We supply spraying equipment to farm contractors and want to add a crop-spraying hexacopter drone to our range.
Our customers work from a van, often alone, and repair what they can at the field's edge.

1. Volume is 300 a year. It is a middle-priced product: cost matters, but so does a season without breakdowns.
2. It carries 10 litres of spray liquid, a payload of 10 kg.
3. Empty mass, with batteries, is to be 15.7 kg.
4. It runs at 44.4 V. Hovering with a full tank should take 4,300 W, and peak lift must be at least 1.7 times the full take-off weight.
5. It uses two of the packs that we already stock: 22.2 V, 16 Ah, 2 kg, 195 x 78 x 80 mm. They are changed by hand between flights.
6. One charge covers a full tank and two minutes of ferrying, with a fifth left.
7. It sprays through the 110-degree, size 01 flat-fan tips that our customers use, at 3 bar. A tankful takes no more than 5 minutes, over an even band at least 3 m wide.
8. For transport, one person makes it fit a floor space of 1.1 x 1.1 m and a height of 0.9 m, without tools and without taking anything off.
9. It survives a level landing at 1.2 m/s with a full tank, on rough grass.
10. It lives with pesticide drift, light rain, strong sun and 0 to 40 °C.
11. It is filled from a can, through an opening of at least 75 mm, with the batteries in place.
12. A propeller, a motor or a nozzle can be changed in the field with ordinary hand keys.

**Design reasoning**

**Lifting 28 kg within 4,300 W**

I estimate 18.0 kg empty and 28.0 kg with a full tank. Each rotor then holds 28.0 x 9.81 / 6 = 46 N in hover. I size the airframe for a peak of 90 N a rotor.

The propellers are 610 mm across, on a circle of 700 mm radius, so neighbours clear each other by 90 mm. Smaller ones would shorten the arms, but hover power rises as diameter falls: 500 mm propellers need 610/500 = 1.22 times the power, about 5.2 kW.

Each motor drives its propeller directly. Hover takes an estimated 1.41 N m at 4,170 rpm, against 1.6 N m rated. Peak thrust needs 1.41 x 90/46 = 2.8 N m, which is all that the motor gives. A reducer would add wear and mass.

**Ten litres between the legs**

A tank on top of the hub would be easy to fill. Even with the arms lowered to 580 mm, its middle would stand about 710 mm up. With skids 536 mm apart, the liquid's weight then passes over a skid at a tilt of 21 degrees. Slung below the hub, its middle is near 370 mm and the angle is 36 degrees. The tank therefore hangs between the legs, with the packs on it and the pump beneath.

**Folding past the nozzles**

Arms that fold downward lose at once. The longest spray stalk reaches 430 mm below its arm, and the hinge is 310 mm from the centre, so the stalk would swing through the tank. The arms fold sideways instead, about vertical pins, by 112 degrees. At 120 degrees each tube would run into the next hinge. A nylon clip on that hinge holds the tube, and the blades swing back along the arm.

Peak thrust bends the open joint with 90 N x 390 mm = 35 N m. A latch beside the pin would leave play. I use a hand-turned collar on an M36 x 1.5 thread, whose 6-degree cone wedges the two hinge halves together and takes up wear. Ten turns free it.

**Tubes, clamps and plates**

The arms are 6061 tube: 35 x 1 mm inside the hinge and 30 x 0.8 mm outside. At the hub clamp's face the inner tube sees 90 N x 543 mm = 49 N m, or 55 MPa. The outer one sees 49 MPa where it leaves its hinge. Short side screws back up the bonds, so the bores stay free for leads.

Two clamps 63 mm apart hold each arm. The inner one takes 90 x 547 / 63 = 780 N. A 2 mm web ties the pair together, so the bending reaches the hub plates as push and pull.

The plates are 3 mm phenolic laminate, about half the mass of aluminium at that thickness, and they insulate the power board. Carbon would be stiffer for its mass, but dearer. Hub plates, panels and arm tubes weigh about 1.4 kg together, so it could save only part of that, and at a middle price I leave it out.

**Pods and propellers**

A die-cast pod grips each outer tube with a cap and four screws. The speed controller lies on the pod's finned cover, in the rotor's wash. Two 698 bearings carry the 8 mm shaft. Thrust passes through the shaft's head, a circlip and a spacer into the lower bearing.

Each moulded blade pulls with an estimated 2.3 kN at peak speed. The 6 mm shoulder screw is held in hub and tie plate, so it shears at two sections: 2,300 / 57 mm² = 40 MPa. Its bending between the two governs, at an estimated 260 MPa. Soft stainless yields near 210 MPa and could let a blade fly, so these screws are of class 70, which yields at 450, and a propeller has to be spun beyond peak speed behind a guard. The blade's root, across its hole, sees 2,300 / 95 mm² = 24 MPa on average. The hole's edge sees more, and its fatigue must still be worked out.

**Legs that bend and come back**

Legs and skids are 20 x 1 mm tube. In a loaded landing at 1.5 m/s I estimate 460 MPa in the skids, so about 370 MPa at 1.2 m/s. 6061 yields near 275 MPa and would stay bent; 7075-T6 yields near 500. That stress means about 370 x 270 mm³ / 183 mm = 550 N at each foot, or 8 g.

The tank stands by four moulded ledges on clamps round the legs, so its weight pulls on no insert. Slots in the clamps absorb the moulding's 1% spread.

**The spray line**

Six size 01 tips pass about 2.4 l/min at 3 bar, so 10 litres take 4.2 minutes. The bought diaphragm pump gives 5 l/min in open flow and reaches 3.5 bar. The two side arms carry forks with two nozzles each, and two further arms carry one each. The nozzles thus stand 350, 613 and 787 mm either side of the middle. Silicone roots let the stalks yield when they touch something.

The filler has an 88 mm bore and leans 30 degrees outward, clear of the hub and the packs.

**Current and leads**

Hover draws 97 A, and all six motors at their peak about 280 A. The battery plugs take 180 A steadily and 400 A in bursts. A coated board in the hub feeds six 60 A sockets. Leads run inside the arms over rounded nylon bushes, with spare length in the hub for folding. Hoses run outside the arms, tied to them, and inside the two straight stalks.

**Processes for 300 aircraft**

Parts that come in hundreds or thousands a year can carry a tool: pods and caps are die cast; blades, clips and forks are injection moulded. The tank is rotationally moulded, which suits one large hollow part at 300 a year. The canopy is vacuum formed. Hub plates are routed, and hinges, clamps and motor parts turned or milled, so they need no dies.

**Building and mending it**

The lower plate takes board, arm clamps and legs first. The tank follows: its clamps slide up the legs, are screwed to the ledges and only then pinched, so they accept the tank as moulded. Skids, arms with their power units, the upper plate, avionics and canopy come next, then stalks, propellers, hoses and packs.

A propeller comes off whole with four M3 screws, and one screw frees a nozzle. For a motor, the pod's cover comes off, the phase plugs part and four screws release it. The 5 mm plugs then pass through the pod's 10 mm hole one at a time. Changing a speed controller is slower, because its leads run back to the hub.

**Against the brief**

The model below doesn't yet have a lighter build, or any larger motor, stronger pump, moved nozzles or thicker tubes. The propeller's spin beyond peak speed, the hot hover test and the sums still to be worked out hold up its release; the mass waits for the buyer's answer.

1. Volume: the processes suit 300 a year. Price: not costed, which must be done before release. A season without breakdowns: not shown; power units, hinges and pump need an endurance run.
2. Payload: to be tested. I estimate 10.8 litres to the filler's lip, which the first tank must prove.
3. Empty mass: missed. I estimate 18.0 kg, 2.3 kg over. Carbon plates and tubes would win back only a part of it. To reach 15.7 kg, everything but the packs must come down from 14.0 to 11.7 kg, which has to be worked out part by part and will raise the price. Is that wanted, or is 18.0 kg acceptable, the mass on which lift and charge are reckoned here?
4. Lift: 540 N against 275 N is 1.97 times, to be proved on a thrust stand. Hover power: 97 A x 44.4 V is 4.3 kW, with nothing in hand; to be tested. Hover uses 88% of the motors' rated torque, so hot days need watching. The windings' temperature must be measured in a full-tank hover at 40 °C; if they run too hot, a larger motor is needed, which adds mass.
5. Packs: met. Two of 195 x 78 x 80 mm lie side by side on a tray 197 mm long and 168 mm wide, and give 2 x 22.2 = 44.4 V. Two straps and plugs release them by hand.
6. One charge: 6.2 minutes at 97 A is 10 Ah of 16, which leaves 37%; to be tested.
7. Spraying: to be tested. The 4.2 minutes hold if the pump still gives 2.4 l/min at 3 bar; otherwise a stronger one is needed. The band's width and evenness must be measured in flight, above all across the 700 mm between the inner nozzles, which may have to move.
8. Transport: met for size, at about 0.92 x 0.98 m and 0.79 m high against 1.1 x 1.1 m and 0.9 m, with nothing removed. Ease of folding is to be tested.
9. Landing: to be tested. The skids have margin on paper, 370 MPa against 500, if all four feet share the load. On rough grass two may strike first: that case has to be calculated for skids and legs, and may call for thicker tubes.
10. Environment: to be tested. The hub is shielded but breathes through its clamps' slits, so it must not be hosed.
11. Filling: met, at 88 mm against 75, with the packs in place.
12. Field repair: met for propeller and nozzle. To be tested for a motor: on paper hand keys are enough, since a 5 mm phase plug and the two 3.6 mm leads beside it need 8.9 mm, and the pod's hole has 10.

There is no stop button. The radio disarms the motors, and the battery plugs isolate them.

design.py (build123d, millimetres) builds the pieces and their assembly, and ends with product, the parts list, where each made piece names the folder of its shop programs. Part 1 of 3:

FILE: design.py
"""Crop-spraying hexacopter, 10 litres: folding arms, six power pods, tank, pump and four spray stalks."""
import functools
import math
from collections import namedtuple

from build123d import *


# Airframe
ARM_Z, ROTOR_R, HINGE_R = 665, 700, 310
ARM_ANGLES = range(0, 360, 60)
ROTOR_ANGLES = (95, 90, 0, 75, 5, 80)
FORKED, STRAIGHT = (0, 180), (240, 300)  # the arms that carry stalks
THRUST = 90  # newtons from each rotor at its peak, for which the airframe is sized
FOLD = 112  # each tube then lies in the next hinge's clip; at 120 it would pass through that hinge

# Hub
PLATE, HUB_FLOOR, HUB_GAP = 3, 620, 70
HUB_ROOF = HUB_FLOOR + HUB_GAP
HUB_TOP = HUB_ROOF + PLATE
HUB_FLAT, HUB_FLAT_W, HUB_CORNER = 160, 68, 10
OPENING, WINDOW_R, WINDOW_D, KEY_HOLE = 64, 119, 48, 4  # the board lifts out through the opening, and a key reaches the arm clamps
SPACER_R = 80
PANEL_R, PANEL_W, PANEL_T, PANEL_SHIFT, TAB_W, TAB_X, TAB_PLAY = 150, 101.5, 2, -2.75, 14, 32, 0.3
STRIP, STRIP_R = (10, 5), 152.5  # foam shuts the gap between each panel and the web beside it
GLAND_D, GROMMET_D, GROMMET_Y = 32, 20, 112
CLAMP_RS, CLAMP_W, CLAMP_T = (90, 153), 56, 8
CLAMP_TOP, CLAMP_FOOT = HUB_ROOF - ARM_Z, HUB_FLOOR - ARM_Z
CLAMP_TOP_Y, CLAMP_FOOT_Y, PINCH_Y, PINCH_Z = 14, 23, 23, 7
CLAMP_POCKET, CLAMP_POCKET_Z = (36, 19, 6.5), -32
WEB_T, WEB_EDGE, WEB_WINDOW, WEB_ZS = 2, 4.5, 48, (19, -30)
SLIT, MILL_R = 1.5, 5.5
DECK, DECK_LIFT, POST = (158, 100), 10, 40
DECK_TOP = HUB_TOP + DECK_LIFT + PLATE
DECK_SLOT, DECK_SLOT_Y = (110, 14), 37
BOARD_D, BOARD_T, BOARD_LIFT, BOARD_HOLE_R, BOARD_HOLE_D = 124, 2, 10, 54, 3.2
BOARD_HOLE_ANGLES, SOCKET_R, SMALL_SOCKET_Y, MAIN_X = (30, 150, 210, 330), 46, 50, 8
XT30_PINS, XT60_PINS, MAIN_HOLE_D, MAIN_LEAD_D = 5, 7.2, 6.4, 8  # main leads 6 AWG
BOARD_TOP = HUB_FLOOR + BOARD_LIFT + BOARD_T
CONTROLLER, POWER_MODULE, RECEIVER, DAMPER_T, AVIONICS_X = (46, 56, 18), (26, 48, 16), (28, 44, 12), 4, 52

# Canopy: the corners of its right half, which its skin rounds
CANOPY_WALL, CANOPY_ROUND = 1.3, 10
SEAL_T, SEAL_W, SEAL_SQUEEZE = 4, 5, 1.1  # keeps run-off from the plate; the hub breathes through the clamps' slits
CANOPY_RIM = HUB_TOP + SEAL_T - SEAL_SQUEEZE
CANOPY_H = DECK_TOP + POST + CANOPY_WALL - CANOPY_RIM
CANOPY_SKIRT = ((-10, 0.5), (6, 2.5))  # height, and how far it stands inside the hub's outline
CANOPY_CROWN = ((74, -48), (88, 0), (82, 104), (44, 126))
CANOPY_RIDGE = ((83, 94, 7), (84, 4, -3), (70, 104, -4), (90, 96, -9))  # one on each side; heights from the crown

# Arms and folds, along x from the hinge pin
INNER_D, INNER_WALL, INNER_L = 35, 1, 210
CLAMP_BORE = INNER_D + 0.05
OUTER_D, OUTER_WALL = 30, 0.8
BOND = 0.1
KNUCKLE_D, SLEEVE_D, SPIGOT_D, TAIL_D, CABLE_BORE, WIDE_BORE = 43, 39, 38, 33.8, 20, 29
LINER_BORE, LINER_L = 18, 5  # an XT60 plug, 17.4 across corners, passes with its leads on
PIN_Y, PIN_D, BUSH_D, EAR_R, EAR_Z, EAR_SEAT = 15, 5, 6, 6.5, 10, 14
LUG_T, LUG_PLAY, LUG_R, LUG_BACK, LUG_ROOT, HINGE_GAP, SLOT_D, SLOT_Y = 10, 0.1, 4.9, 25, 3.2, 0.2, 44, 14
INNER_END, INNER_SEAT, SHOULDER_X, TONGUE_END, TONGUE_Y = -48, -18, 18, 33, -6
OUTER_SEAT, OUTER_END, RING_X, RING_GROOVE, RING_W = 56, 106, 36, 35.6, 2
THREAD_D, THREAD_PITCH, THREAD_X = 36, 1.5, (43, 76)
INNER_BOLT_X, OUTER_BOLT_X = -33, 98
CLIP_SCREW_X, CLIP_WALL, SADDLE_W, STEM_X, STEM_H, STEM_W = -9, 3.5, 18, 14, 13, 10
JAW_D, JAW_WALL, JAW_W, JAW_MOUTH = 30.2, 3.5, 24, 26.4
COLLAR_D, COLLAR_X, COLLAR_END, COLLAR_THREAD, SKIRT_BORE = 45, 20, 80, (44, 58), 39
# The collar's self-holding cone wedges the tongue on its flat and then seats on the outer half too; it stays 2 mm off the shoulders, to take up wear.
CONE, TONGUE_PROUD = 6, 0.04
FLUTES, FLUTE_D, FLUTE_DEPTH, FLUTE_X = 16, 16, 1, 38
SLOT_END = -EAR_R * math.tan(math.radians(FOLD / 2))  # the lug meets it when the arm is folded
INNER_START = HINGE_R + INNER_SEAT - INNER_L

# Pods, about the motor's axis and the arm's
POD_D, POD_TOP, POD_BOTTOM, POD_DECK, POD_ROOM = 72, 19.5, -18, 17.5, 68
POD_SPLIT, POD_DRAFT, CORE_DRAFT = 0.5, 1.5, 1.5
NECK_D, NECK_END, NECK_SEAT = 35, -78, -38
EAR_X, EAR_SIZE, EAR_SCREWS, POD_EAR_T, CAP_EAR_T = -59, (32, 52), (20, 43), 6, 6
HEEL, HEEL_PITCH, HEEL_GAP = (7, 2), 17, 0.2  # once the tube is gripped, the cap's heels land on the pod and keep the ears from tipping into it
MOTOR_SEAT_D, MOTOR_Z, PILOT_D, MOTOR_PCD, PHASE_X, PHASE_D = 54, 20, 24, 40, 21, 10
COVER_D, COVER_PCD, COVER_T, COVER_BOSS, COVER_LIP, STALK_SEAT, STALK_SCREW_X = 71, 63, 1.5, 6.5, 1.2, 4.5, 15
FINS, FIN_Y, FIN_T, FIN_GAP, FIN_H, SPOT_D = 3, 12.4, 1.2, 5.1, 6, 9  # the cover is the speed controller's heat sink
ESC, ESC_PAD, ESC_SCREW_X, ESC_BLOCK, BULLET = (57, 32, 11), 0.5, 25.5, (-12, -2), (3.5, 5, 7)
ESC_Z, BULLET_YS = POD_BOTTOM + ESC_PAD, (0, 5.5, -5.5)
LAMP_D, LAMP_Z = 12, -9
OUTER_L = ROTOR_R + NECK_SEAT - HINGE_R - OUTER_SEAT

# Motors: 62 x 22 stator, two 698 bearings
STATOR_D, STATOR_BORE, STATOR_Z, STATOR_H, SLOTS, POLES = 62, 30, 30, 22, 24, 28
BEARING_BORE, BEARING_D, BEARING_W, BEARING_ZS = 8, 19, 6, (22, 46)
CARRIER_D, CARRIER_FOOT, CARRIER_FLANGE, CARRIER_WAIST = 54, 18, 25, 16.5
CARRIER_RELIEF = (21, 35, 10)  # floor, place and width of the groove between the stator's two seats
CARRIER_TOP, BEARING_SEAT = BEARING_ZS[1] + BEARING_W, BEARING_D - 0.01  # M7
BELL_D, BELL_BORE, BELL_RIM, BELL_STEP, BELL_ROOF, BELL_TOP, BOSS_D, BOSS_TOP = 72, 69.6, 23, 53, 56.5, 58.5, 33, 63.5
VENTS, VENT_D, VENT_PCD = 6, 12, 48
SHAFT_FIT = 0.03  # ground, in a reamed bore
SHAFT_SEAT, SHAFT_HEAD, SHAFT_HEAD_H, SHAFT_END, SHIM_T, CLIP_GROOVE, CLIP_W = 11, 13, 3, 18, 1, 7.6, 0.9  # groove to DIN 471
ABUTMENT_D = 10.5  # shoulder and shim touch the bearings' inner rings only

# Propellers, 24 inch
PROP_SCREWS, PIVOT_X, PIVOT_D, PIVOT_L = (13, 23), 30, 6, 20  # the screws stand beside the tie plate, so a propeller comes off whole
HUB_D, HUB_W, HUB_T, HUB_POST, BLADE_SEAT = 33, 16, 4, 14, 11.5
ROOT_W, ROOT_T, NECK_L, WASHER_T, SPRING_SEAT_T, TIE_T = 22, 6, 26, 1, 0.5, 4
# Two disc springs in series, each 0.8 high when free: 0.5 mm of travel and 135 N, and 115 N after 0.15 mm of wear.
DISC_D, DISC_BORE, DISC_T, DISC_H = 12.5, 6.2, 0.35, 0.55
STACK = ROOT_T + 2 * WASHER_T
POST_TOP = BLADE_SEAT + STACK + SPRING_SEAT_T + 2 * DISC_H
NUT_SEAT = POST_TOP + TIE_T - PIVOT_L
BLADE_SWING = 180 - math.degrees(math.asin((HUB_POST + ROOT_W) / 2 / PIVOT_X))
# distance from the pivot, chord, pitch angle, thickness, thickness at the edges, camber
BLADE = [(NECK_L, ROOT_W, 0, ROOT_T, ROOT_T, 0), (42, 27, 8, 5.2, 3, 0.7), (62, 43, 17, 4.4, 1.3, 1.5), (88, 54, 17, 4.1, 1, 1.7),
         (122, 52, 13, 3.7, 1, 1.5), (160, 46, 10.5, 3.3, 1, 1.3), (200, 39, 8.5, 2.8, 1, 1), (236, 32, 7, 2.3, 1, 0.7),
         (260, 25, 6.5, 1.9, 1, 0.5), (275, 15, 6, 1.5, 1, 0.3)]
FOIL = ((0, 0), (0.3, 1.75), (0.65, 0.85), (1, 0))  # the section's control points, as shares of chord and thickness

# Landing gear
LEG_D, LEG_WALL, SPLAY, LEG_Y = 20, 1, 15, 70
SKID_X, SKID_Z, SKID_L = 268, 20, 570
FOAM_D, FOAM_BORE, FOAM_L, FOOT_D, FOOT_L, FOOT_END = 36, 19, 150, 40, 28, 5
GRIP_D, GRIP_H, GRIP_W, GRIP_T, GRIP_SCREW_Y = 25, 48, 46, 12, 18.5
TEE_SEAT, TEE_LUG, TEE_SCREW = 12, 30, 21
SOCKET_W, SOCKET_SEAT, SOCKET_SLIT, SOCKET_SCREW, SOCKET_HOLES, SOCKET_CORE = 36, 10, 18, 39, (24, 25), 17
LEG_SPAN = (HUB_FLOOR - PLATE - SKID_Z) / math.cos(math.radians(SPLAY))
LEG_L = LEG_SPAN - TEE_SEAT - SOCKET_SEAT
HANGER_H, HANGER_TAB, HANGER_W, HANGER_SLOT, HANGER_OVAL = 16, 5, 16, 4, 5  # the slot takes up the moulding's 1%

# Tank
TANK_WALL, TANK_ROUND, FLANGE_T, INSERT_D, INSERT_L = 3, 10, 1.5, 7, 9
TANK_FLOOR, TANK_BELT, TANK_DECK, TANK_TOP = 267, 375, 440, 476
BELT_Y, SHOULDER_Y, TROUGH_X, FLANK_GAP = 94, 68, 88, 16
LEDGE_Z, LEDGE_X, LEDGE_BACK, LEDGE_W = 362, 134, 118, 26  # the tank stands on its clamps by four ledges under its belt
NOSE = (46, -192, 335)
BROW = (76, -142, 436)
NOSE_PANEL, NOSE_RIB = ((36, 14, 0), (27, 84, 0), (46, 4, 10), (35, 94, 10)), ((3, 80, -8.5), (3, 96, -8.5), (12, 68, -15), (12, 96, -15))
TAIL = ((56, 26), (24, 56))  # the corners of the filler's seat, from its middle
FLOOR_X, FLOOR_YS = 68, (-100, 95)
FILLER_D, FILLER_PITCH, FILLER_CORE, FILLER_BORE, FILLER_PILOT, FILLER_L, FILLER_THREAD = 100, 3, 96.8, 88, 94, 30, 16
FILLER_DOWN, FILLER_TILT = 127, 30  # on the slope from the far shoulder: it leans outward, clear of the hub and below the batteries
CAP_WALL, CAP_H, CAP_RIBS, BREATHER_D, GASKET_T, GASKET_SQUEEZE = 3, 22, 24, 8, 2, 0.4
WAD_D, WAD_T, WAD_SQUEEZE, WAD_SEAT, CAP_SPIGOT, WAD_FIT = 96.3, 3, 0.8, 3.5, 82, 1  # the foam gasket is wedged in a groove of the cap
BEAD_W, BEAD_H = 1.5, 1.5  # each neck seals on a narrow bead, so that fingers can shut and open its cap
OUTLET_D, OUTLET_PITCH, OUTLET_CORE, OUTLET_BORE, OUTLET_PILOT, OUTLET_L, OUTLET_THREAD, OUTLET_Y = 40, 2, 37.8, 25, 32, 20, 12, 66
NECK_FLANGE, GASKET_SEAT = 3, 1
OUTLET_CAP_D, OUTLET_CAP_H, OUTLET_FLOOR, PORT_D, PORT_PITCH = 62, 25, 9, 13.16, 1.337  # port G1/4
SCALLOPS, SCALLOP_D, SCALLOP_R = 8, 20, 34  # finger grips, 7 deep
TRAY, TRAY_Y, TRAY_SCREWS, STRAP_YS, STRAP_W = (168, 197), -40, (110, 170), (-50, 50), 20
TRAY_T, TRAY_BEND, TRAY_LIP, TRAY_WINDOW = 1.5, 1.5, (130, 18, 6), (60, 40)  # a lip at each end holds the packs lengthwise
FLOAT_D, WIDE_WASHER = 7, (12, 4.3, 1.6)  # wide holes under wide washers take up the moulding's 1%
TRAY_LIFT = 3  # the straps are threaded under the tray
PAD, PAD_ROUND = (150, 150, 8), 8  # keeps the packs 4 mm above the tray's screws
BATTERY, BATTERY_X = (78, 195, 80), 39.5
SHOULDER_SCREWS = (216, 110)
PUMP_PLATE, PUMP_PLATE_AT, PUMP_PLATE_T, PUMP_Y, PUMP_PLATE_SCREWS, PUMP_FEET = (133, 79), (-17.5, 4.5), 4, -35, (85, 56), (66, 40)
PUMP_TOP, PUMP_DROP, PUMP_PORT_Y = TANK_FLOOR - FLANGE_T - PUMP_PLATE_T, 34, -42
METER_AT, METER_SCREWS = (-66, 18), ((-13, 20), (13, -20))  # from the pump's middle

# Stalks and antenna
STALK_D, STALK_WALL, LONG_STALK, SHORT_STALK = 16, 1, 250, 205
HOSE_SLOT, HOSE_SLOT_Z = (28, 8), -44
BOOT_D, BOOT_L, BOOT_GRIP, BOOT_FLANGE, BOOT_CORE = 22, 72, 28, 4, 12
BOOT_FOOT = (2 * STALK_SCREW_X + 14, BOOT_D + 2)
FORK_X, FORK_SLOPE, FORK_ARM, FORK_LEG, FORK_SOCKET, FORK_RISE, FORK_DROP, FORK_KNEE = 87, 29, 17, 20, 22, 24, 96, 36
FORK_DRAFT, FORK_FOOT, FORK_CROTCH, FORK_BAND = 0.6, -22, -6, (22, 36)
FORK_WALL, FORK_SKIRT, FORK_RIM, FORK_BLEND, CHANNEL_DRAFT = 2.5, 5.5, 0.8, 1.3, 1  # each arm is a channel, open below
LIMITER_D, LIMITER_L, LIMITER_FLANGE = 4.5, 3.4, 0.8  # the screws squeeze the root's flange by 15%
NOZZLE_SCREW_Z, NOZZLE_SEAT = 6, 10  # one screw frees a nozzle and its hose
NOZZLE_SPIGOT = STALK_D - 2 * STALK_WALL
MAST_R, MAST_D, MAST_WALL, MAST_L, MAST_SEAT, MAST_BOLT = 195, 8, 1, 90, 22, 10

PITCH = {3: 0.5, 4: 0.7, 5: 0.8}
CLEAR = {3: 3.4, 4: 4.5}
UP = (Align.CENTER, Align.CENTER, Align.MIN)
CUT = Mode.SUBTRACT
X, Y, Z = Vector(1, 0, 0), Vector(0, 1, 0), Vector(0, 0, 1)
Drilling = namedtuple("Drilling", "at way d depth tapped blind", defaults=(False, False))


def tan(angle):
    return math.tan(math.radians(angle))


def polar(r, angle):
    return (r * math.cos(math.radians(angle)), r * math.sin(math.radians(angle)))


def circle_of(pcd, count=4, start=45):
    return [polar(pcd / 2, start + 360 * k / count) for k in range(count)]


def corners(size, x=0, y=0):
    return [(x + a * size[0] / 2, y + b * size[1] / 2) for a, b in ((1, 1), (-1, 1), (-1, -1), (1, -1))]


def rod(d, start, end, mode=Mode.ADD, draft=0):
    """A round feature from start to end, which narrows on its way by the draft."""
    way = Vector(end) - Vector(start)
    with Locations(Plane(start, z_dir=way)):
        if draft:
            Cone(d / 2, d / 2 - way.length * tan(draft), way.length, align=UP, mode=mode)
        else:
            Cylinder(d / 2, way.length, align=UP, mode=mode)


def block(xs, ys, zs, mode=Mode.ADD):
    with Locations(tuple(sum(v) / 2 for v in (xs, ys, zs))):
        Box(*(abs(b - a) for a, b in (xs, ys, zs)), mode=mode)


def pad(size, radius, at, height, mode=Mode.ADD, draft=0):
    """A rounded rectangle, extruded along z."""
    with BuildSketch(Plane.XY.offset(at[2]), mode=Mode.PRIVATE) as plan:
        with Locations(at[:2]):
            RectangleRounded(*size, radius)
    extrude(plan.sketch, abs(height), dir=(0, 0, height), taper=draft, mode=mode)


def turned(outside, inside=None, axis=Axis.Z, mode=Mode.ADD):
    """Revolves what lies between two contours of (diameter, place along the axis)."""
    inside = inside or [(0, outside[0][1]), (0, outside[-1][1])]
    with BuildSketch(Plane.XZ, mode=Mode.PRIVATE) as section:
        Polygon(*[(d / 2, s) if axis == Axis.Z else (s, -d / 2) for d, s in outside + inside[::-1]], align=None)
    revolve(section.sketch, axis, mode=mode)


def drill(holes):
    """Cuts the holes, each size as one pattern; under a blind thread the tap drill goes three pitches further."""
    patterns = {}
    for h in holes:
        patterns.setdefault((h.d, h.depth), []).append(Plane(h.at, z_dir=h.way))
        if h.tapped and h.blind:
            patterns.setdefault((h.d - PITCH[h.d], h.depth + 3 * PITCH[h.d]), []).append(Plane(h.at, z_dir=h.way))
    for (d, depth), spots in patterns.items():
        with Locations(spots):
            Cylinder(d / 2, depth, align=UP, mode=CUT)


def through(spots, d, top, depth=None, tapped=False):
    return [Drilling((x, y, top), -Z, d, depth or top, tapped) for x, y in spots]


def faceted(half, radius, sides=(1, -1)):
    """A faceted body, on one side of x or on both, whose skin lies at the radius round the given corners."""
    with BuildPart(mode=Mode.PRIVATE) as body:
        ConvexPolyhedron([(s * x, y, z) for x, y, z in half for s in sides])
        offset(amount=radius, kind=Kind.ARC)
    return body.part


def creases(part):
    """The edges at which two faces meet at an angle."""
    normals = {}
    for face in part.faces():
        for edge in face.edges():
            normals.setdefault(edge, []).append(face.normal_at(edge.position_at(0.5)))
    return [edge for edge, pair in normals.items() if pair[0].dot(pair[-1]) < 0.99]


def tube(d, bore, length):
    with BuildPart() as piece:
        with BuildSketch():
            Circle(d / 2)
            Circle(bore / 2, mode=CUT)
        extrude(amount=length)
    return piece.part


# ---------------------------------------------------------------- hub
SPACERS = circle_of(2 * SPACER_R, 6, 30)
POSTS = [(x, y) for x, y in SPACERS if abs(x) > 1]
BOARD_HOLES = [polar(BOARD_HOLE_R, a) for a in BOARD_HOLE_ANGLES]
LEG_TOPS = corners((2 * (SKID_X - LEG_SPAN * math.sin(math.radians(SPLAY))), 2 * LEG_Y))
LEG_SCREWS = [spot for top in LEG_TOPS for spot in corners(SOCKET_HOLES, *top)]


def clamp_screws(y):
    return [tuple(Vector(r, s * y).rotate(Axis.Z, a))[:2] for a in ARM_ANGLES for r in CLAMP_RS for s in (-1, 1)]


def hub_corners(inset=0):
    return [tuple(Vector(HUB_FLAT - inset, s * (HUB_FLAT_W / 2 - inset * tan(15))).rotate(Axis.Z, a))[:2] for a in ARM_ANGLES for s in (-1, 1)]


LOWER_HOLES = through(clamp_screws(CLAMP_FOOT_Y) + LEG_SCREWS + SPACERS + BOARD_HOLES, CLEAR[3], PLATE)
KEY_HOLES = clamp_screws(PINCH_Y)[1::2] + [polar(CLAMP_RS[0], a) for a in ARM_ANGLES]
UPPER_HOLES = through(clamp_screws(CLAMP_TOP_Y) + SPACERS, CLEAR[3], PLATE) + through(KEY_HOLES, KEY_HOLE, PLATE)
DECK_HOLES = through(POSTS, CLEAR[3], PLATE)


def hub_plan():
    with BuildSketch(mode=Mode.PRIVATE) as plan:
        Polygon(*hub_corners(), align=None)
        fillet(plan.vertices(), HUB_CORNER)
        with PolarLocations(PANEL_R, 6, 30), Locations((0, TAB_X), (0, -TAB_X)):
            SlotCenterToCenter(TAB_W, PANEL_T + TAB_PLAY, rotation=90, mode=CUT)
    return plan.sketch


def make_lower_plate():
    with BuildPart() as plate:
        extrude(hub_plan(), PLATE)
        drill(LOWER_HOLES + through([(0, 0)], GLAND_D, PLATE) + through([(0, GROMMET_Y)], GROMMET_D, PLATE))
    return plate.part


def make_upper_plate():
    with BuildPart() as plate:
        extrude(hub_plan(), PLATE)
        with BuildSketch() as opening:
            RegularPolygon(OPENING, 6, major_radius=False, rotation=30)
            fillet(opening.vertices(), HUB_CORNER)
            with PolarLocations(WINDOW_R, 6, 30):
                Circle(WINDOW_D / 2)
        extrude(amount=PLATE, mode=CUT)
        drill(UPPER_HOLES)
    return plate.part


def make_side_panel():
    with BuildPart() as panel:
        with BuildSketch():
            with Locations((PANEL_SHIFT, 0)):
                Rectangle(PANEL_W, HUB_GAP - TAB_PLAY)
            with Locations((TAB_X, 0), (-TAB_X, 0)):
                Rectangle(TAB_W, HUB_GAP + 2 * PLATE - TAB_PLAY)
            for x in (TAB_X - (TAB_W + PLATE) / 2, TAB_X + (TAB_W + PLATE) / 2):
                with Locations(corners((2 * x, HUB_GAP - TAB_PLAY))):
                    Circle(PLATE / 2, mode=CUT)  # relief at the tabs' roots
        extrude(amount=PANEL_T)
    return panel.part


def make_deck():
    with BuildPart() as deck:
        with BuildSketch():
            RectangleRounded(*DECK, 8)
            with Locations((0, DECK_SLOT_Y), (0, -DECK_SLOT_Y)):
                SlotOverall(*DECK_SLOT, mode=CUT)
        extrude(amount=PLATE)
        drill(DECK_HOLES)
    return deck.part


CLAMP_HOLES = [
    *[Drilling((0, s * CLAMP_TOP_Y, CLAMP_TOP), -Z, 3, 7, True, True) for s in (1, -1)],
    *[Drilling((0, s * CLAMP_FOOT_Y, CLAMP_FOOT), Z, 3, 8.5, True, True) for s in (1, -1)],
    *[Drilling((0, -CLAMP_W / 2, z), Y, 3, 7, True, True) for z in WEB_ZS],
    Drilling((0, 0, CLAMP_TOP), -Z, 4, 8, True),  # limit screw
    Drilling((0, PINCH_Y, CLAMP_TOP), -Z, 6, CLAMP_TOP - PINCH_Z, blind=True),
    Drilling((0, PINCH_Y, PINCH_Z), -Z, CLEAR[3], PINCH_Z - SLIT / 2),
    Drilling((0, PINCH_Y, -SLIT / 2), -Z, 3, 9.5, True, True)]


def make_root_clamp():
    with BuildPart() as clamp:
        with BuildSketch(Plane.YZ):
            with Locations((0, (CLAMP_TOP + CLAMP_FOOT) / 2)):
                RectangleRounded(CLAMP_W, HUB_GAP, 1)
            Circle(CLAMP_BORE / 2, mode=CUT)
            Rectangle(CLAMP_W, SLIT, align=(Align.MIN, Align.CENTER), mode=CUT)
        extrude(amount=CLAMP_T / 2, both=True)
        with BuildSketch(Plane.YZ.offset(-CLAMP_T / 2)), Locations((0, CLAMP_POCKET_Z)):
            RectangleRounded(*CLAMP_POCKET[:2], MILL_R)
        extrude(amount=CLAMP_POCKET[2], mode=CUT)
        drill(CLAMP_HOLES)
    return clamp.part


WEB_R = sum(CLAMP_RS) / 2
WEB_HOLES = through([(r - WEB_R, z) for r in CLAMP_RS for z in WEB_ZS], 3.2, WEB_T)


def make_root_web():
    """Ties an arm's two clamps together, so that its bending reaches the plates as push and pull."""
    with BuildPart() as web:
        with BuildSketch(), Locations((0, (CLAMP_TOP + CLAMP_FOOT) / 2)):
            RectangleRounded(CLAMP_RS[1] - CLAMP_RS[0] + 2 * WEB_EDGE, HUB_GAP - 1, 2)
            Circle(WEB_WINDOW / 2, mode=CUT)
        extrude(amount=WEB_T)
        drill(WEB_HOLES)
    return web.part


def canopy_body(wall=0):
    skirt = [(x, y, z) for z, inset in CANOPY_SKIRT for x, y in hub_corners(CANOPY_ROUND + inset) if x > 0]
    crown = CANOPY_H - CANOPY_ROUND
    with BuildPart(mode=Mode.PRIVATE) as body:
        add(faceted(skirt + [(x, y, crown) for x, y in CANOPY_CROWN], CANOPY_ROUND - wall))
        for side in (1, -1):
            add(faceted([(x, y, crown + z) for x, y, z in CANOPY_RIDGE], CANOPY_ROUND - wall, [side]))
    return body.part


CANOPY_HOLES = through(POSTS, CLEAR[3], CANOPY_H, CANOPY_WALL)


def make_canopy():
    with BuildPart() as canopy:
        add(canopy_body())
        add(canopy_body(CANOPY_WALL), mode=CUT)
        split(bisect_by=Plane.XY)
        drill(CANOPY_HOLES)
    return canopy.part


def make_canopy_seal():
    with BuildPart() as seal:
        with BuildSketch() as plan:
            Polygon(*hub_corners(), align=None)
            Polygon(*hub_corners(SEAL_W), align=None, mode=CUT)
            fillet(plan.vertices(), HUB_CORNER)
        extrude(amount=SEAL_T)
    return seal.part


def make_distribution_board():
    with BuildPart() as board:
        Cylinder(BOARD_D / 2, BOARD_T, align=UP)
        drill(through(BOARD_HOLES, BOARD_HOLE_D, BOARD_T) + through([(MAIN_X, 0), (-MAIN_X, 0)], MAIN_HOLE_D, BOARD_T))
        drill(through(corners((XT30_PINS, 2 * SMALL_SOCKET_Y)), 1.8, BOARD_T))
        with PolarLocations(SOCKET_R, 6), GridLocations(0, XT60_PINS, 1, 2):
            Cylinder(4.5 / 2, BOARD_T, align=UP, mode=CUT)
    return board.part


# ---------------------------------------------------------------- arms and folds
def side_holes(x, d, tapped=False):
    """For two short screws on the tube's neutral axis, which leave its bore free for the leads."""
    return [Drilling((x, s * d / 2, 0), Y * -s, 3 if tapped else 3.2, 3, tapped) for s in (1, -1)]


INNER_ARM_HOLES = [*side_holes(INNER_L + INNER_BOLT_X - INNER_SEAT, INNER_D), Drilling((CLAMP_RS[0] - INNER_START, 0, INNER_D / 2), -Z, 4.2, 2)]
OUTER_ARM_HOLES = [*side_holes(OUTER_BOLT_X - OUTER_SEAT, OUTER_D),
                   Drilling((OUTER_L + EAR_X - NECK_SEAT, 0, -OUTER_D / 2), Z, 3.1, 2)]  # clocks the pod within 0.2 degrees


def arm_tube(d, wall, length, holes):
    with BuildPart() as arm:
        with BuildSketch(Plane.YZ):
            Circle(d / 2)
            Circle(d / 2 - wall, mode=CUT)
        extrude(amount=length)
        drill(holes)
    return arm.part


def make_inner_arm():
    return arm_tube(INNER_D, INNER_WALL, INNER_L, INNER_ARM_HOLES)


def make_outer_arm():
    return arm_tube(OUTER_D, OUTER_WALL, OUTER_L, OUTER_ARM_HOLES)


def cone(x, under=0):
    """A point of the collar's seat."""
    return SPIGOT_D + 0.1 + 2 * (TONGUE_END - x) * tan(CONE) - under, x


INNER_HINGE = ([(SLEEVE_D - 1, INNER_END), (SLEEVE_D, INNER_END + 0.5), (SLEEVE_D, INNER_SEAT), (KNUCKLE_D, INNER_SEAT + 3), (KNUCKLE_D, SHOULDER_X),
                cone(SHOULDER_X), cone(TONGUE_END - 1), (SPIGOT_D - 1, TONGUE_END)],
               [(INNER_D + BOND + 1, INNER_END), (INNER_D + BOND, INNER_END + 0.5), (INNER_D + BOND, INNER_SEAT), (INNER_D - 2, INNER_SEAT),
                (CABLE_BORE, -EAR_R / 2), (CABLE_BORE, EAR_R), (WIDE_BORE, EAR_R + 5), (WIDE_BORE, TONGUE_END)])
INNER_HINGE_HOLES = [*side_holes(INNER_BOLT_X, SLEEVE_D, True), Drilling((CLIP_SCREW_X, -KNUCKLE_D / 2, 0), Y, 4, 10.5, True)]


def make_inner_hinge():
    """A sleeve for the inner arm, a fork for the pin, and opposite it the tongue that the collar takes."""
    with BuildPart() as hinge:
        turned(*INNER_HINGE, Axis.X)
        with BuildSketch() as step:
            Polygon((EAR_R, TONGUE_Y), (TONGUE_END, TONGUE_Y), (TONGUE_END, KNUCKLE_D), (0, KNUCKLE_D), (0, PIN_Y), (EAR_R, PIN_Y), align=None)
            with Locations((0, PIN_Y)):
                Circle(EAR_R, mode=CUT)
        extrude(step.sketch, KNUCKLE_D, both=True, mode=CUT)
        with BuildSketch() as slot, Locations((SLOT_END + SLOT_D / 2, SLOT_Y)):
            Circle(SLOT_D / 2)
            Rectangle(SLOT_D, SLOT_D, align=(Align.CENTER, Align.MIN))
        extrude(slot.sketch, (LUG_T + LUG_PLAY) / 2, both=True, mode=CUT)
        for s in (1, -1):
            rod(EAR_SEAT, (0, PIN_Y, s * EAR_Z), (0, PIN_Y, s * KNUCKLE_D), CUT)
        drill(INNER_HINGE_HOLES + through([(0, PIN_Y)], PIN_D, EAR_Z, 2 * EAR_Z))
    return hinge.part


OUTER_HINGE = ([(KNUCKLE_D, -EAR_R), (KNUCKLE_D, SHOULDER_X), cone(SHOULDER_X, TONGUE_PROUD), cone(TONGUE_END, TONGUE_PROUD),
                (SPIGOT_D, TONGUE_END + 1), (SPIGOT_D, THREAD_X[0] - 3),
                (THREAD_D, THREAD_X[0] - 3), (THREAD_D, THREAD_X[1] - 1), (TAIL_D, THREAD_X[1]), (TAIL_D, OUTER_END - 0.5), (TAIL_D - 1, OUTER_END)],
               [(CABLE_BORE, -EAR_R), (CABLE_BORE, EAR_R + 5.5), (WIDE_BORE, EAR_R + 5.5), (WIDE_BORE, OUTER_SEAT),
                (OUTER_D + BOND, OUTER_SEAT), (OUTER_D + BOND, OUTER_END - 0.5), (OUTER_D + BOND + 1, OUTER_END)])
OUTER_GROOVES = [(RING_GROOVE, RING_X, RING_W), (TAIL_D, THREAD_X[0] - 3, 3)]  # O-ring and thread relief: floor, place, width
OUTER_HINGE_HOLES = side_holes(OUTER_BOLT_X, TAIL_D, True)
HINGE_FACE, FLAT_END = EAR_R + HINGE_GAP, TONGUE_END + 0.5


def outer_hinge_waste(lug):
    """What the mill takes off the outer half's end: beside the lug, or at the lug's height."""
    knee = PIN_Y - HINGE_FACE * tan((FOLD - 90) / 2)
    far = KNUCKLE_D
    with BuildSketch(mode=Mode.PRIVATE) as waste:
        if lug:
            (x, y), (run, rise) = polar(LUG_R, 90 + LUG_BACK), polar(2 * LUG_R, LUG_BACK)
            Polygon((-far, -far), (HINGE_FACE, -far), (HINGE_FACE, PIN_Y - LUG_R), (0, PIN_Y - LUG_R), (x, PIN_Y + y), (x + run, PIN_Y + y + rise),
                    (x + run, far), (-far, far), align=None)
            fillet(waste.vertices().sort_by_distance((HINGE_FACE, PIN_Y - LUG_R))[0], LUG_ROOT)
            with Locations((0, PIN_Y)):
                Circle(LUG_R, mode=CUT)
        else:
            Polygon((-far, -far), (HINGE_FACE, -far), (HINGE_FACE, knee), (HINGE_FACE + (far - knee) * tan(FOLD - 90), far), (-far, far), align=None)
    return waste.sketch


def make_outer_hinge():
    with BuildPart() as hinge:
        turned(*OUTER_HINGE, Axis.X)
        for d, x, width in OUTER_GROOVES:
            turned([(KNUCKLE_D, x), (KNUCKLE_D, x + width)], [(d, x), (d, x + width)], Axis.X, CUT)
        for s in (1, -1):
            extrude(Pos(0, 0, s * LUG_T / 2) * outer_hinge_waste(False), KNUCKLE_D, dir=(0, 0, s), mode=CUT)
        extrude(outer_hinge_waste(True), LUG_T / 2, both=True, mode=CUT)
        block((-EAR_R, FLAT_END), (-KNUCKLE_D, TONGUE_Y), (-KNUCKLE_D, KNUCKLE_D), CUT)
        drill(OUTER_HINGE_HOLES + through([(0, PIN_Y)], BUSH_D, LUG_T / 2, LUG_T))
    return hinge.part


COLLAR = ([(COLLAR_D - 2, COLLAR_X), (COLLAR_D - 1, COLLAR_X + 0.5), (COLLAR_D - 1, FLUTE_X), (COLLAR_D, FLUTE_X + 3), (COLLAR_D, COLLAR_END - 3),
           (COLLAR_D - 4, COLLAR_END)],
          [cone(COLLAR_X, -0.6), cone(COLLAR_X + 0.5), cone(TONGUE_END), (SPIGOT_D + 0.1, COLLAR_THREAD[0] - 1), (THREAD_D, COLLAR_THREAD[0]),
           (THREAD_D, COLLAR_THREAD[1]), (SKIRT_BORE, COLLAR_THREAD[1] + 1.5), (SKIRT_BORE, COLLAR_END)])
FLUTE_R = (COLLAR_D + FLUTE_D) / 2 - FLUTE_DEPTH


def make_collar():
    with BuildPart() as collar:
        turned(*COLLAR, Axis.X)
        with BuildSketch(Plane.YZ.offset(FLUTE_X)), PolarLocations(FLUTE_R, FLUTES):
            Circle(FLUTE_D / 2)
        extrude(amount=COLLAR_END - FLUTE_X, mode=CUT)
    return collar.part


NEIGHBOUR = Plane(Pos(-HINGE_R, 0) * Rot(Z=-60) * Pos(HINGE_R, PIN_Y) * Rot(Z=FOLD) * Pos(0, -PIN_Y))  # the arm before, folded
JAWS_AT = Location(Plane(NEIGHBOUR.from_local_coords((NEIGHBOUR.to_local_coords(Vector(STEM_X, -KNUCKLE_D / 2)).X, 0, 0)), NEIGHBOUR.y_dir, -NEIGHBOUR.x_dir))
JAW_ROOT = polar((JAW_D + JAW_WALL) / 2, 25)  # a jaw springs as if it turned about this point
SADDLE_HOLE = (JAWS_AT.inverse() * Pos(CLIP_SCREW_X, -(KNUCKLE_D + CLIP_WALL) / 2)).position


def under_saddle(wall, width=SADDLE_W):
    """The strip of the hinge that the clip sits on, as seen from the clip."""
    with BuildPart(mode=Mode.PRIVATE) as strip:
        rod(KNUCKLE_D + 2 * wall, (CLIP_SCREW_X - 7, 0, 0), (OUTER_SEAT, 0, 0))
        block((INNER_END, OUTER_SEAT), (-KNUCKLE_D, KNUCKLE_D), (-width / 2, width / 2), Mode.INTERSECT)
    return JAWS_AT.inverse() * strip.part


def make_stowage_clip():
    """Sits on the back of a hinge; its jaws take the neighbour's tube when that is folded."""
    with BuildPart() as clip:
        add(under_saddle(CLIP_WALL))
        with BuildSketch(), Locations((SADDLE_HOLE.X, 0)):
            SlotOverall(6, CLEAR[4])
        extrude(amount=KNUCKLE_D, mode=CUT)
        split(bisect_by=Plane.XY)
        with BuildSketch(), Locations(((JAW_D + JAW_WALL) / 2, 0)):
            Rectangle(1.5 * OUTER_D, STEM_H, align=(Align.MIN, Align.CENTER))
            Rectangle(1.5 * OUTER_D, STEM_H - 2 * CLIP_WALL, align=(Align.MIN, Align.CENTER), mode=CUT)
        extrude(amount=STEM_W, taper=0.6)
        with BuildSketch() as jaws:
            Circle(JAW_D / 2 + JAW_WALL)
            Circle(JAW_D / 2, mode=CUT)
            lead_in = math.degrees(math.asin(JAW_MOUTH / JAW_D)) - 3.5
            Polygon((0, 0), polar(2 * JAW_D, 180 - lead_in), polar(2 * JAW_D, 180 + lead_in), align=None, mode=CUT)
            fillet([v for v in jaws.vertices() if v.X < 0], 1.3)
        extrude(amount=JAW_W, taper=0.6)
        add(under_saddle(0), mode=CUT)
    return clip.part


# ---------------------------------------------------------------- pods and motors
EAR_HOLES, ESC_SCREWS = corners(EAR_SCREWS, EAR_X), [(ESC_SCREW_X, 0), (-ESC_SCREW_X, 0)]
POD_DECK_HOLES = through(circle_of(MOTOR_PCD), CLEAR[3], MOTOR_Z, MOTOR_Z - POD_DECK) + through([(PHASE_X, 0)], PHASE_D, MOTOR_Z, MOTOR_Z - POD_DECK)
POD_HOLES = [*through(EAR_HOLES, 3, -POD_SPLIT, POD_EAR_T, True),
             *[Drilling((x, y, POD_BOTTOM), Z, 3, 7, True, True) for x, y in circle_of(COVER_PCD)],
             Drilling((EAR_X, 0, -NECK_D / 2), Z, 3, 3, True),
             Drilling((NECK_SEAT, 0, 0), X, CABLE_BORE, 8), Drilling((POD_D / 2, 0, LAMP_Z), -X, LAMP_D, 5)]
CAP_HOLES = through(EAR_HOLES, CLEAR[3], POD_SPLIT + CAP_EAR_T, CAP_EAR_T)


def tube_seat():
    with BuildPart(mode=Mode.PRIVATE) as seat:
        rod(OUTER_D, (2 * NECK_END, 0, 0), (0, 0, 0))
        split(bisect_by=Plane(Pos(NECK_SEAT, 0, -OUTER_D / 2) * Rot(Y=POD_DRAFT - 90)))
    return seat.part


def half_neck(start, end, z, side, ear=0):
    """One half of the tube clamp, drafted away from the parting at z."""
    with BuildPart(mode=Mode.PRIVATE) as neck:
        pad((end - start, 2 * NECK_D), 1, ((start + end) / 2, 0, z), side * NECK_D, draft=POD_DRAFT)
        rod(NECK_D, (start, 0, 0), (end, 0, 0), Mode.INTERSECT)
        if ear:
            pad(EAR_SIZE, 4, (EAR_X, 0, z), side * ear, draft=3)
            fillet([e for e in neck.edges().filter_by(Axis.X) if abs(e.center().Z - z - side * ear) < 0.01 and abs(e.center().Y) < NECK_D / 2], 1)
            add(tube_seat(), mode=CUT)
    return neck.part


def pod_casting(stock=0):
    with BuildPart(mode=Mode.PRIVATE) as pod:
        for z in (POD_TOP, POD_BOTTOM):
            rod(POD_D, (0, 0, -POD_SPLIT), (0, 0, z), draft=POD_DRAFT)
        chamfer(pod.edges().sort_by(Axis.Z)[-1], 1.5)
        rod(MOTOR_SEAT_D, (0, 0, POD_TOP), (0, 0, MOTOR_Z + stock), draft=10)
        add(half_neck(NECK_END, NECK_SEAT + 12, -POD_SPLIT, -1, POD_EAR_T))
        add(half_neck(NECK_SEAT + 0.5, NECK_SEAT + 12, -POD_SPLIT, 1))
        add(pod_room(), mode=CUT)
    return pod.part


def pod_room():
    with BuildPart(mode=Mode.PRIVATE) as room:
        rod(POD_ROOM, (0, 0, POD_BOTTOM), (0, 0, POD_DECK), draft=CORE_DRAFT)
        chamfer(room.edges().sort_by(Axis.Z)[-1], 1)
        for x, y in circle_of(COVER_PCD):
            rod(COVER_BOSS, (x, y, POD_BOTTOM), (x, y, POD_DECK), CUT, draft=-CORE_DRAFT)
    return room.part


def make_pod():
    with BuildPart() as pod:
        add(pod_casting())
        drill(POD_DECK_HOLES + POD_HOLES + through([(0, 0)], PILOT_D, MOTOR_Z, MOTOR_Z - POD_DECK))
    return pod.part


def cap_casting():
    with BuildPart(mode=Mode.PRIVATE) as cap:
        add(half_neck(NECK_END, NECK_SEAT - 0.5, POD_SPLIT, 1, CAP_EAR_T))
        for x, y in corners((HEEL_PITCH, EAR_SIZE[1] - HEEL[1]), EAR_X):
            pad(HEEL, 0.8, (x, y, POD_SPLIT), HEEL_GAP - 2 * POD_SPLIT, draft=5)
    return cap.part


def make_pod_cap():
    with BuildPart() as cap:
        add(cap_casting())
        drill(CAP_HOLES)
    return cap.part


FIN_PITCH = FIN_T + FIN_GAP
LIP_DS = (POD_ROOM - 0.4, POD_ROOM - 0.4 - 2 * COVER_LIP)
COVER_HOLES = [*[Drilling((x, y, -COVER_T - FIN_H), Z, SPOT_D, FIN_H, blind=True) for x, y in circle_of(COVER_PCD)],
               *[Drilling((x, y, -COVER_T), Z, CLEAR[3], COVER_T) for x, y in circle_of(COVER_PCD) + ESC_SCREWS],
               Drilling((0, FIN_Y + 2 * FIN_PITCH - FIN_GAP / 2, -COVER_T), Z, 2.5, COVER_T),  # drain
               *[Drilling((x, y, COVER_LIP), -Z, SPOT_D, COVER_LIP, blind=True) for x, y in circle_of(COVER_PCD)],
               *through([(STALK_SCREW_X, 0), (-STALK_SCREW_X, 0)], 3, 0, STALK_SEAT, True)]


def make_pod_cover():
    """The speed controller lies on it with its whole face. Fins and pod shed its 20 W to the rotor's wash with a rise of about 25 K."""
    with BuildPart() as cover:
        with BuildSketch(Plane.XY.offset(-COVER_T)):
            with Locations([(0, s * (FIN_Y + FIN_T / 2 + k * FIN_PITCH)) for s in (1, -1) for k in range(FINS)]):
                Rectangle(COVER_D, FIN_T)
            Circle(COVER_D / 2, mode=Mode.INTERSECT)
        extrude(amount=-FIN_H)
        rod(COVER_D, (0, 0, 0), (0, 0, -COVER_T))
        with BuildSketch():
            Rectangle(BOOT_FOOT[0] + 2 * MILL_R, 2 * FIN_Y + FIN_T)
            with PolarLocations(BOOT_FOOT[0], 2):
                RectangleRounded(BOOT_FOOT[0], 2 * FIN_Y, MILL_R, mode=CUT)
        extrude(amount=-STALK_SEAT)
        add(tube(*LIP_DS, COVER_LIP))
        drill(COVER_HOLES)
    return cover.part


CARRIER = ([(PILOT_D - 1, CARRIER_FOOT), (PILOT_D - 0.05, CARRIER_FOOT + 0.5), (PILOT_D - 0.05, MOTOR_Z), (CARRIER_D, MOTOR_Z),
            (CARRIER_D, CARRIER_FLANGE), (STATOR_BORE + 1.5, CARRIER_FLANGE),
            (STATOR_BORE + 1.5, STATOR_Z), (STATOR_BORE - 0.05, STATOR_Z), (STATOR_BORE - 0.05, CARRIER_TOP - 0.5), (STATOR_BORE - 1, CARRIER_TOP)],
           [(BEARING_D + 1, CARRIER_FOOT), (BEARING_SEAT, CARRIER_FOOT + 1), (BEARING_SEAT, BEARING_ZS[0] + BEARING_W),
            (CARRIER_WAIST, BEARING_ZS[0] + BEARING_W),
            (CARRIER_WAIST, BEARING_ZS[1]), (BEARING_SEAT, BEARING_ZS[1]), (BEARING_SEAT, CARRIER_TOP - 0.5), (BEARING_D + 0.6, CARRIER_TOP)])
CARRIER_HOLES = [*through(circle_of(MOTOR_PCD), 3, CARRIER_FLANGE, CARRIER_FLANGE - MOTOR_Z, True),
                 *through(circle_of(2 * PHASE_X, 4, 0), PHASE_D, CARRIER_FLANGE, CARRIER_FLANGE - MOTOR_Z)]


def make_stator_carrier():
    with BuildPart() as carrier:
        turned(*CARRIER)
        d, z, width = CARRIER_RELIEF
        turned([(CARRIER_D, z), (CARRIER_D, z + width)], [(d, z), (d, z + width)], mode=CUT)
        drill(CARRIER_HOLES)
    return carrier.part


BELL = ([(BELL_D, BELL_RIM), (BELL_D, BELL_TOP - 3), (BELL_D - 6, BELL_TOP), (BOSS_D, BELL_TOP), (BOSS_D, BOSS_TOP - 0.5), (BOSS_D - 1, BOSS_TOP)],
        [(BELL_BORE + 0.6, BELL_RIM), (BELL_BORE, BELL_RIM + 0.5), (BELL_BORE, BELL_STEP), (BELL_BORE - 3, BELL_STEP), (BELL_BORE - 6, BELL_ROOF),
         (SHAFT_SEAT, BELL_ROOF), (SHAFT_SEAT, BOSS_TOP - 0.5), (SHAFT_SEAT + 0.6, BOSS_TOP)])
BELL_HOLES = [*through(corners(PROP_SCREWS), 3, BOSS_TOP, BOSS_TOP - BELL_ROOF, True),
              *through(circle_of(VENT_PCD, VENTS, 0), VENT_D, BELL_TOP, BELL_TOP - BELL_ROOF)]


def make_bell():
    with BuildPart() as bell:
        turned(*BELL)
        drill(BELL_HOLES)
    return bell.part


SHAFT = [(BEARING_BORE - 1, SHAFT_END), (BEARING_BORE, SHAFT_END + 0.8), (BEARING_BORE, CARRIER_TOP), (ABUTMENT_D, CARRIER_TOP),
         (SHAFT_SEAT + SHAFT_FIT, CARRIER_TOP + 1),
         (SHAFT_SEAT + SHAFT_FIT, BOSS_TOP), (SHAFT_HEAD - 0.05, BOSS_TOP), (SHAFT_HEAD - 0.05, BOSS_TOP + SHAFT_HEAD_H)]
CLIP_Z = BEARING_ZS[0] - SHIM_T - CLIP_W


def make_motor_shaft():
    with BuildPart() as shaft:
        turned(SHAFT)
        turned([(SHAFT_SEAT, CLIP_Z), (SHAFT_SEAT, CLIP_Z + CLIP_W)], [(CLIP_GROOVE, CLIP_Z), (CLIP_GROOVE, CLIP_Z + CLIP_W)], mode=CUT)
    return shaft.part


# ---------------------------------------------------------------- propellers
PIVOTS = [(PIVOT_X, 0), (-PIVOT_X, 0)]
PROP_HUB_HOLES = [*through(corners(PROP_SCREWS), CLEAR[3], HUB_T), Drilling((0, 0, POST_TOP), -Z, 4, 9, True, True)]
TIE_HOLES = through([(0, 0)], CLEAR[4], TIE_T)


def prop_hub_plan():
    with BuildSketch(mode=Mode.PRIVATE) as plan:
        SlotCenterToCenter(2 * PIVOT_X, HUB_W)
    return plan.sketch


def make_propeller_hub():
    with BuildPart() as hub:
        extrude(prop_hub_plan(), BLADE_SEAT)
        add(tube(4 * PIVOT_X, HUB_D, NUT_SEAT), mode=CUT)
        Cylinder(HUB_D / 2, HUB_T, align=UP)
        Cylinder(HUB_POST / 2, POST_TOP, align=UP)
        Cylinder(SHAFT_HEAD / 2, SHAFT_HEAD_H + 0.5, align=UP, mode=CUT)
        drill(PROP_HUB_HOLES + through(PIVOTS, PIVOT_D, BLADE_SEAT))
    return hub.part


def make_tie_plate():
    with BuildPart() as plate:
        extrude(prop_hub_plan(), TIE_T)
        drill(TIE_HOLES + through(PIVOTS, PIVOT_D, TIE_T))
    return plate.part


def blade_lines(x, chord, pitch, thick, edge, camber):
    """Upper, lower and mean line of a blade's section, from the leading edge at +y."""
    return [Edge.make_bezier(*[Vector(x, chord * (0.5 - f), chord * (0.5 - f) * tan(pitch) + camber * full + side * (edge + (thick - edge) * full) / 2)
                               for f, full in FOIL]) for side in (1, -1, 0)]


@functools.cache
def make_blade_ccw():
    sections = []
    for row in BLADE:
        upper, lower, _ = blade_lines(*row)
        sections.append(Face(Wire([upper, Edge.make_line(upper @ 1, lower @ 1), lower, Edge.make_line(lower @ 0, upper @ 0)])))
    with BuildPart() as blade:
        loft(sections)
        with BuildSketch():
            Circle(ROOT_W / 2)
            Rectangle(NECK_L, ROOT_W, align=(Align.MIN, Align.CENTER))
            Circle((PIVOT_D + 0.2) / 2, mode=CUT)
        extrude(amount=ROOT_T / 2, both=True)
    return blade.part


def make_blade_cw():
    other = make_blade_ccw()
    with BuildPart() as blade:
        mirror(other, about=Plane.XZ)
    return blade.part


# ---------------------------------------------------------------- landing gear
GRIP_BORE = LEG_D + 0.05


def pinch_holes(at, way):
    """Clear in the near lug, tapped M4 in the far one."""
    lug = (GRIP_T - SLIT) / 2
    return [Drilling(tuple(Vector(at) - way * GRIP_T / 2), way, CLEAR[4], lug), Drilling(tuple(Vector(at) + way * SLIT / 2), way, 4, lug, True)]


def grip_plan():
    with BuildSketch(mode=Mode.PRIVATE) as plan:
        Circle(GRIP_D / 2)
        RectangleRounded(GRIP_T, GRIP_W, 1)
        fillet([v for v in plan.vertices() if abs(abs(v.X) - GRIP_T / 2) < 0.01 and abs(v.Y) < GRIP_D / 2], 7.2)
    return plan.sketch

SOCKET_PINCH = [h for s in (1, -1) for h in pinch_holes((0, s * GRIP_SCREW_Y, -SOCKET_SCREW), -X)]
SOCKET_FACE = Plane(Rot(Y=SPLAY))
SOCKET_TAPS = [Drilling(tuple(SOCKET_FACE.from_local_coords((x, y, 0))), -SOCKET_FACE.z_dir, 3, SOCKET_SEAT + 1 - x * tan(SPLAY), True)
               for x, y in corners(SOCKET_HOLES)]


def make_leg_socket():
    """Its z runs up the leg."""
    with BuildPart() as socket:
        pad((SOCKET_W, GRIP_W), MILL_R, (0, 0, -SOCKET_SEAT), 2 * SOCKET_SEAT)
        split(bisect_by=SOCKET_FACE, keep=Keep.BOTTOM)
        extrude(Pos(0, 0, -GRIP_H) * grip_plan(), GRIP_H - SOCKET_SEAT)
        rod(GRIP_BORE, (0, 0, -GRIP_H), (0, 0, -SOCKET_SEAT), CUT)
        rod(SOCKET_CORE, (0, 0, -SOCKET_SEAT), (0, 0, SOCKET_SEAT), CUT)
        rod(GRIP_BORE + 1, (0, 0, -GRIP_H), (0, 0, 1 - GRIP_H), CUT, draft=45)
        block((-SLIT / 2, SLIT / 2), (-GRIP_W, GRIP_W), (-GRIP_H, -SOCKET_SLIT), CUT)
        drill(SOCKET_PINCH + SOCKET_TAPS)
    return socket.part


TEE_BORE = LEG_D + 0.25  # H7; the jaws swing farther at the leg than at the skid, so the leg's bore is wider and they grip both
TEE_PINCH = [h for s in (1, -1) for h in pinch_holes((0, s * GRIP_SCREW_Y, TEE_SCREW), -X)]


def make_skid_tee():
    """One slit runs down the leg's bore into the skid's, so two screws grip both tubes."""
    with BuildPart() as tee:
        with BuildSketch(Plane.XZ):
            Circle(GRIP_D / 2)
            Rectangle(GRIP_D, GRIP_D / 2, align=(Align.CENTER, Align.MIN))
        extrude(amount=GRIP_W / 2, both=True)
        extrude(Pos(0, 0, GRIP_D / 2) * grip_plan(), TEE_LUG - GRIP_D / 2)
        rod(GRIP_D, (0, 0, TEE_LUG), (0, 0, GRIP_H))
        rod(TEE_BORE, (0, 0, TEE_SEAT), (0, 0, GRIP_H), CUT)
        rod(TEE_BORE + 1, (0, 0, GRIP_H), (0, 0, GRIP_H - 1), CUT, draft=45)
        rod(GRIP_BORE, (0, -GRIP_W, 0), (0, GRIP_W, 0), CUT)
        block((-SLIT / 2, SLIT / 2), (-GRIP_W, GRIP_W), (0, GRIP_H), CUT)
        drill(TEE_PINCH)
    return tee.part


HANGER_Z = LEDGE_Z - FLANGE_T - HANGER_TAB + HANGER_H / 2
HANGER_X = SKID_X - (HANGER_Z - SKID_Z) * tan(SPLAY)
HANGER_REACH = HANGER_X - LEDGE_X
HANGER_HOLES = pinch_holes((0, GRIP_SCREW_Y, 0), -X)


def hanger_plan(tab):
    with BuildSketch(mode=Mode.PRIVATE) as plan:
        SlotCenterToCenter(HANGER_OVAL, GRIP_D)
        Rectangle(GRIP_T, GRIP_W / 2, align=(Align.CENTER, Align.MIN))
        fillet([v for v in plan.vertices() if abs(abs(v.X) - GRIP_T / 2) < 0.01 and v.Y < GRIP_D / 2], MILL_R)
        if tab:
            with Locations((-(HANGER_REACH + HANGER_SLOT / 2) / 2, 0)):
                SlotCenterToCenter(HANGER_REACH + HANGER_SLOT / 2, HANGER_W)
            fillet([v for v in plan.vertices() if abs(abs(v.Y) - HANGER_W / 2) < 0.01 and -GRIP_D < v.X < 0], MILL_R)
    return plan.sketch


def make_tank_clamp():
    """A level tab under the tank's ledge, on a ring that is bored at the leg's lean."""
    along = Vector(tan(-SPLAY), 0, 1) * HANGER_H
    with BuildPart() as clamp:
        extrude(hanger_plan(False), HANGER_H / 2, both=True)
        extrude(Pos(0, 0, -HANGER_H / 2) * hanger_plan(True), HANGER_TAB)
        with BuildSketch(), Locations((-HANGER_REACH, 0)):
            SlotCenterToCenter(HANGER_SLOT, 6)
        extrude(amount=-HANGER_H, mode=CUT)
        rod(GRIP_BORE, -along, along, CUT)
        block((-SLIT / 2, SLIT / 2), (0, GRIP_W), (-HANGER_H, HANGER_H), CUT)
        drill(HANGER_HOLES)
    return clamp.part


def make_leg():
    return tube(LEG_D, LEG_D - 2 * LEG_WALL, LEG_L)


def make_skid():
    return tube(LEG_D, LEG_D - 2 * LEG_WALL, SKID_L)


def make_skid_sleeve():
    return tube(FOAM_D, FOAM_BORE, FOAM_L)


def make_skid_cap():
    with BuildPart() as cap:
        Cylinder(FOOT_D / 2, FOOT_L, align=UP)
        fillet(cap.edges().sort_by(Axis.Z)[-1], 6)
        Cylinder((LEG_D - 0.5) / 2, FOOT_L - FOOT_END, align=UP, mode=CUT)
        with PolarLocations((FOOT_D + LEG_D) / 4, 10):
            Cylinder(2.5, FOOT_L / 2, align=UP, mode=CUT)  # cored to cushion
    return cap.part


# ---------------------------------------------------------------- tank
def leg_place(side, y):
    """At the skid, with z up the leg and x outward."""
    return Pos(side * SKID_X, y, SKID_Z) * Rot(Z=90 - 90 * side) * Rot(Y=-SPLAY)


LEGS = [(side, y) for side in (1, -1) for y in (LEG_Y, -LEG_Y)]
HANGERS = [Pos(side * HANGER_X, y, HANGER_Z) * Rot(Z=90 - 90 * side) for side, y in LEGS]
FILLER_AT = Pos(0, SHOULDER_Y, TANK_TOP - TANK_ROUND) * Rot(X=-FILLER_TILT) * Pos(0, FILLER_DOWN, TANK_ROUND)
TAIL_CORNERS = [tuple((FILLER_AT * Pos(x, y, -TANK_ROUND)).position) for x, y in TAIL]
# Blind inserts: each place lies on the tank's skin, with z outward and along the mould's pull
LEDGE_INSERTS = [Pos(side * LEDGE_X, y, LEDGE_Z) * Rot(X=180) for side, y in LEGS]
DECK_INSERTS = [Pos(x, y, TANK_DECK) for x, y in corners(TRAY_SCREWS, 0, TRAY_Y)]
SHOULDER_INSERTS = [Pos(x, y, TANK_TOP) for x, y in corners(SHOULDER_SCREWS)]
FLOOR_INSERTS = [Pos(x, y, TANK_FLOOR) * Rot(X=180) for x, y in corners(PUMP_PLATE_SCREWS, 0, PUMP_Y)]
TANK_INSERTS = LEDGE_INSERTS + DECK_INSERTS + SHOULDER_INSERTS + FLOOR_INSERTS


def insert_pocket(wall):
    """A blind pocket, or with a wall the boss that covers it inside."""
    with BuildPart(mode=Mode.PRIVATE) as pocket:
        rod(INSERT_D + 2 * wall, (0, 0, 1), (0, 0, -INSERT_L - 2 - wall))
        fillet(pocket.edges().sort_by(Axis.Z)[0], 2 + wall)
        if wall:
            rod(INSERT_D + 2 * wall + 4, (0, 0, 1.2 - wall), (0, 0, -0.9 - wall), draft=45)  # the melt fills the boss's root
    return pocket.part


@functools.cache
def tank_body(wall=0):
    """The tank's skin, or with a wall the room inside."""
    def flank(z):  # the sides lean with the legs
        return SKID_X - (z - SKID_Z) * tan(SPLAY) - (FLANK_GAP + TANK_ROUND) / math.cos(math.radians(SPLAY))

    top, cove, sunk = TANK_TOP - TANK_ROUND, 6, 4
    half = [NOSE, BROW, *[(flank(TANK_BELT), s * BELT_Y, TANK_BELT) for s in (1, -1)], *[(flank(top), s * SHOULDER_Y, top) for s in (1, -1)],
            *[(FLOOR_X, y, TANK_FLOOR + TANK_ROUND) for y in FLOOR_YS], *TAIL_CORNERS]
    trough = [(TROUGH_X - cove + rise * tan(10), y, TANK_DECK + cove + rise) for y in (-300, 300) for rise in (0, 60)]
    slope = (Vector(0, *BROW[1:]) - Vector(0, *NOSE[1:])).normalized()
    nose = Plane((0, *NOSE[1:]), x_dir=X, z_dir=X.cross(slope)).offset(TANK_ROUND + cove - sunk)
    panel, rib = ([tuple(nose.from_local_coords(p)) for p in points] for points in (NOSE_PANEL, NOSE_RIB))
    recesses = [[(x, y + s * (LEDGE_W / 2 - cove + drop * tan(3)), LEDGE_Z - cove - drop)
                 for drop in (0, 60) for x in (LEDGE_BACK + cove - drop * tan(3), SKID_X) for s in (1, -1)] for y in (LEG_Y, -LEG_Y)]
    with BuildPart(mode=Mode.PRIVATE) as body:
        add(faceted(half, TANK_ROUND - wall))
        add(faceted(trough, cove + wall), mode=CUT)
        add([faceted(recess, cove + wall, [side]) for recess in recesses for side in (1, -1)], mode=CUT)
        fillet(creases(body.part), cove - wall)
        add(faceted(panel, cove + wall), mode=CUT)
        add(faceted(rib, cove - wall))
        pocket = insert_pocket(wall)
        with Locations(TANK_INSERTS):
            add(pocket, mode=CUT)
    return body.part


def make_tank():
    with BuildPart() as tank:
        add(tank_body())
        add(tank_body(TANK_WALL), mode=CUT)
        drill([Drilling(FILLER_AT.position, -Plane(FILLER_AT).z_dir, FILLER_PILOT, TANK_WALL + 0.5),
               Drilling((0, OUTLET_Y, TANK_FLOOR), Z, OUTLET_PILOT, TANK_WALL)])
    return tank.part
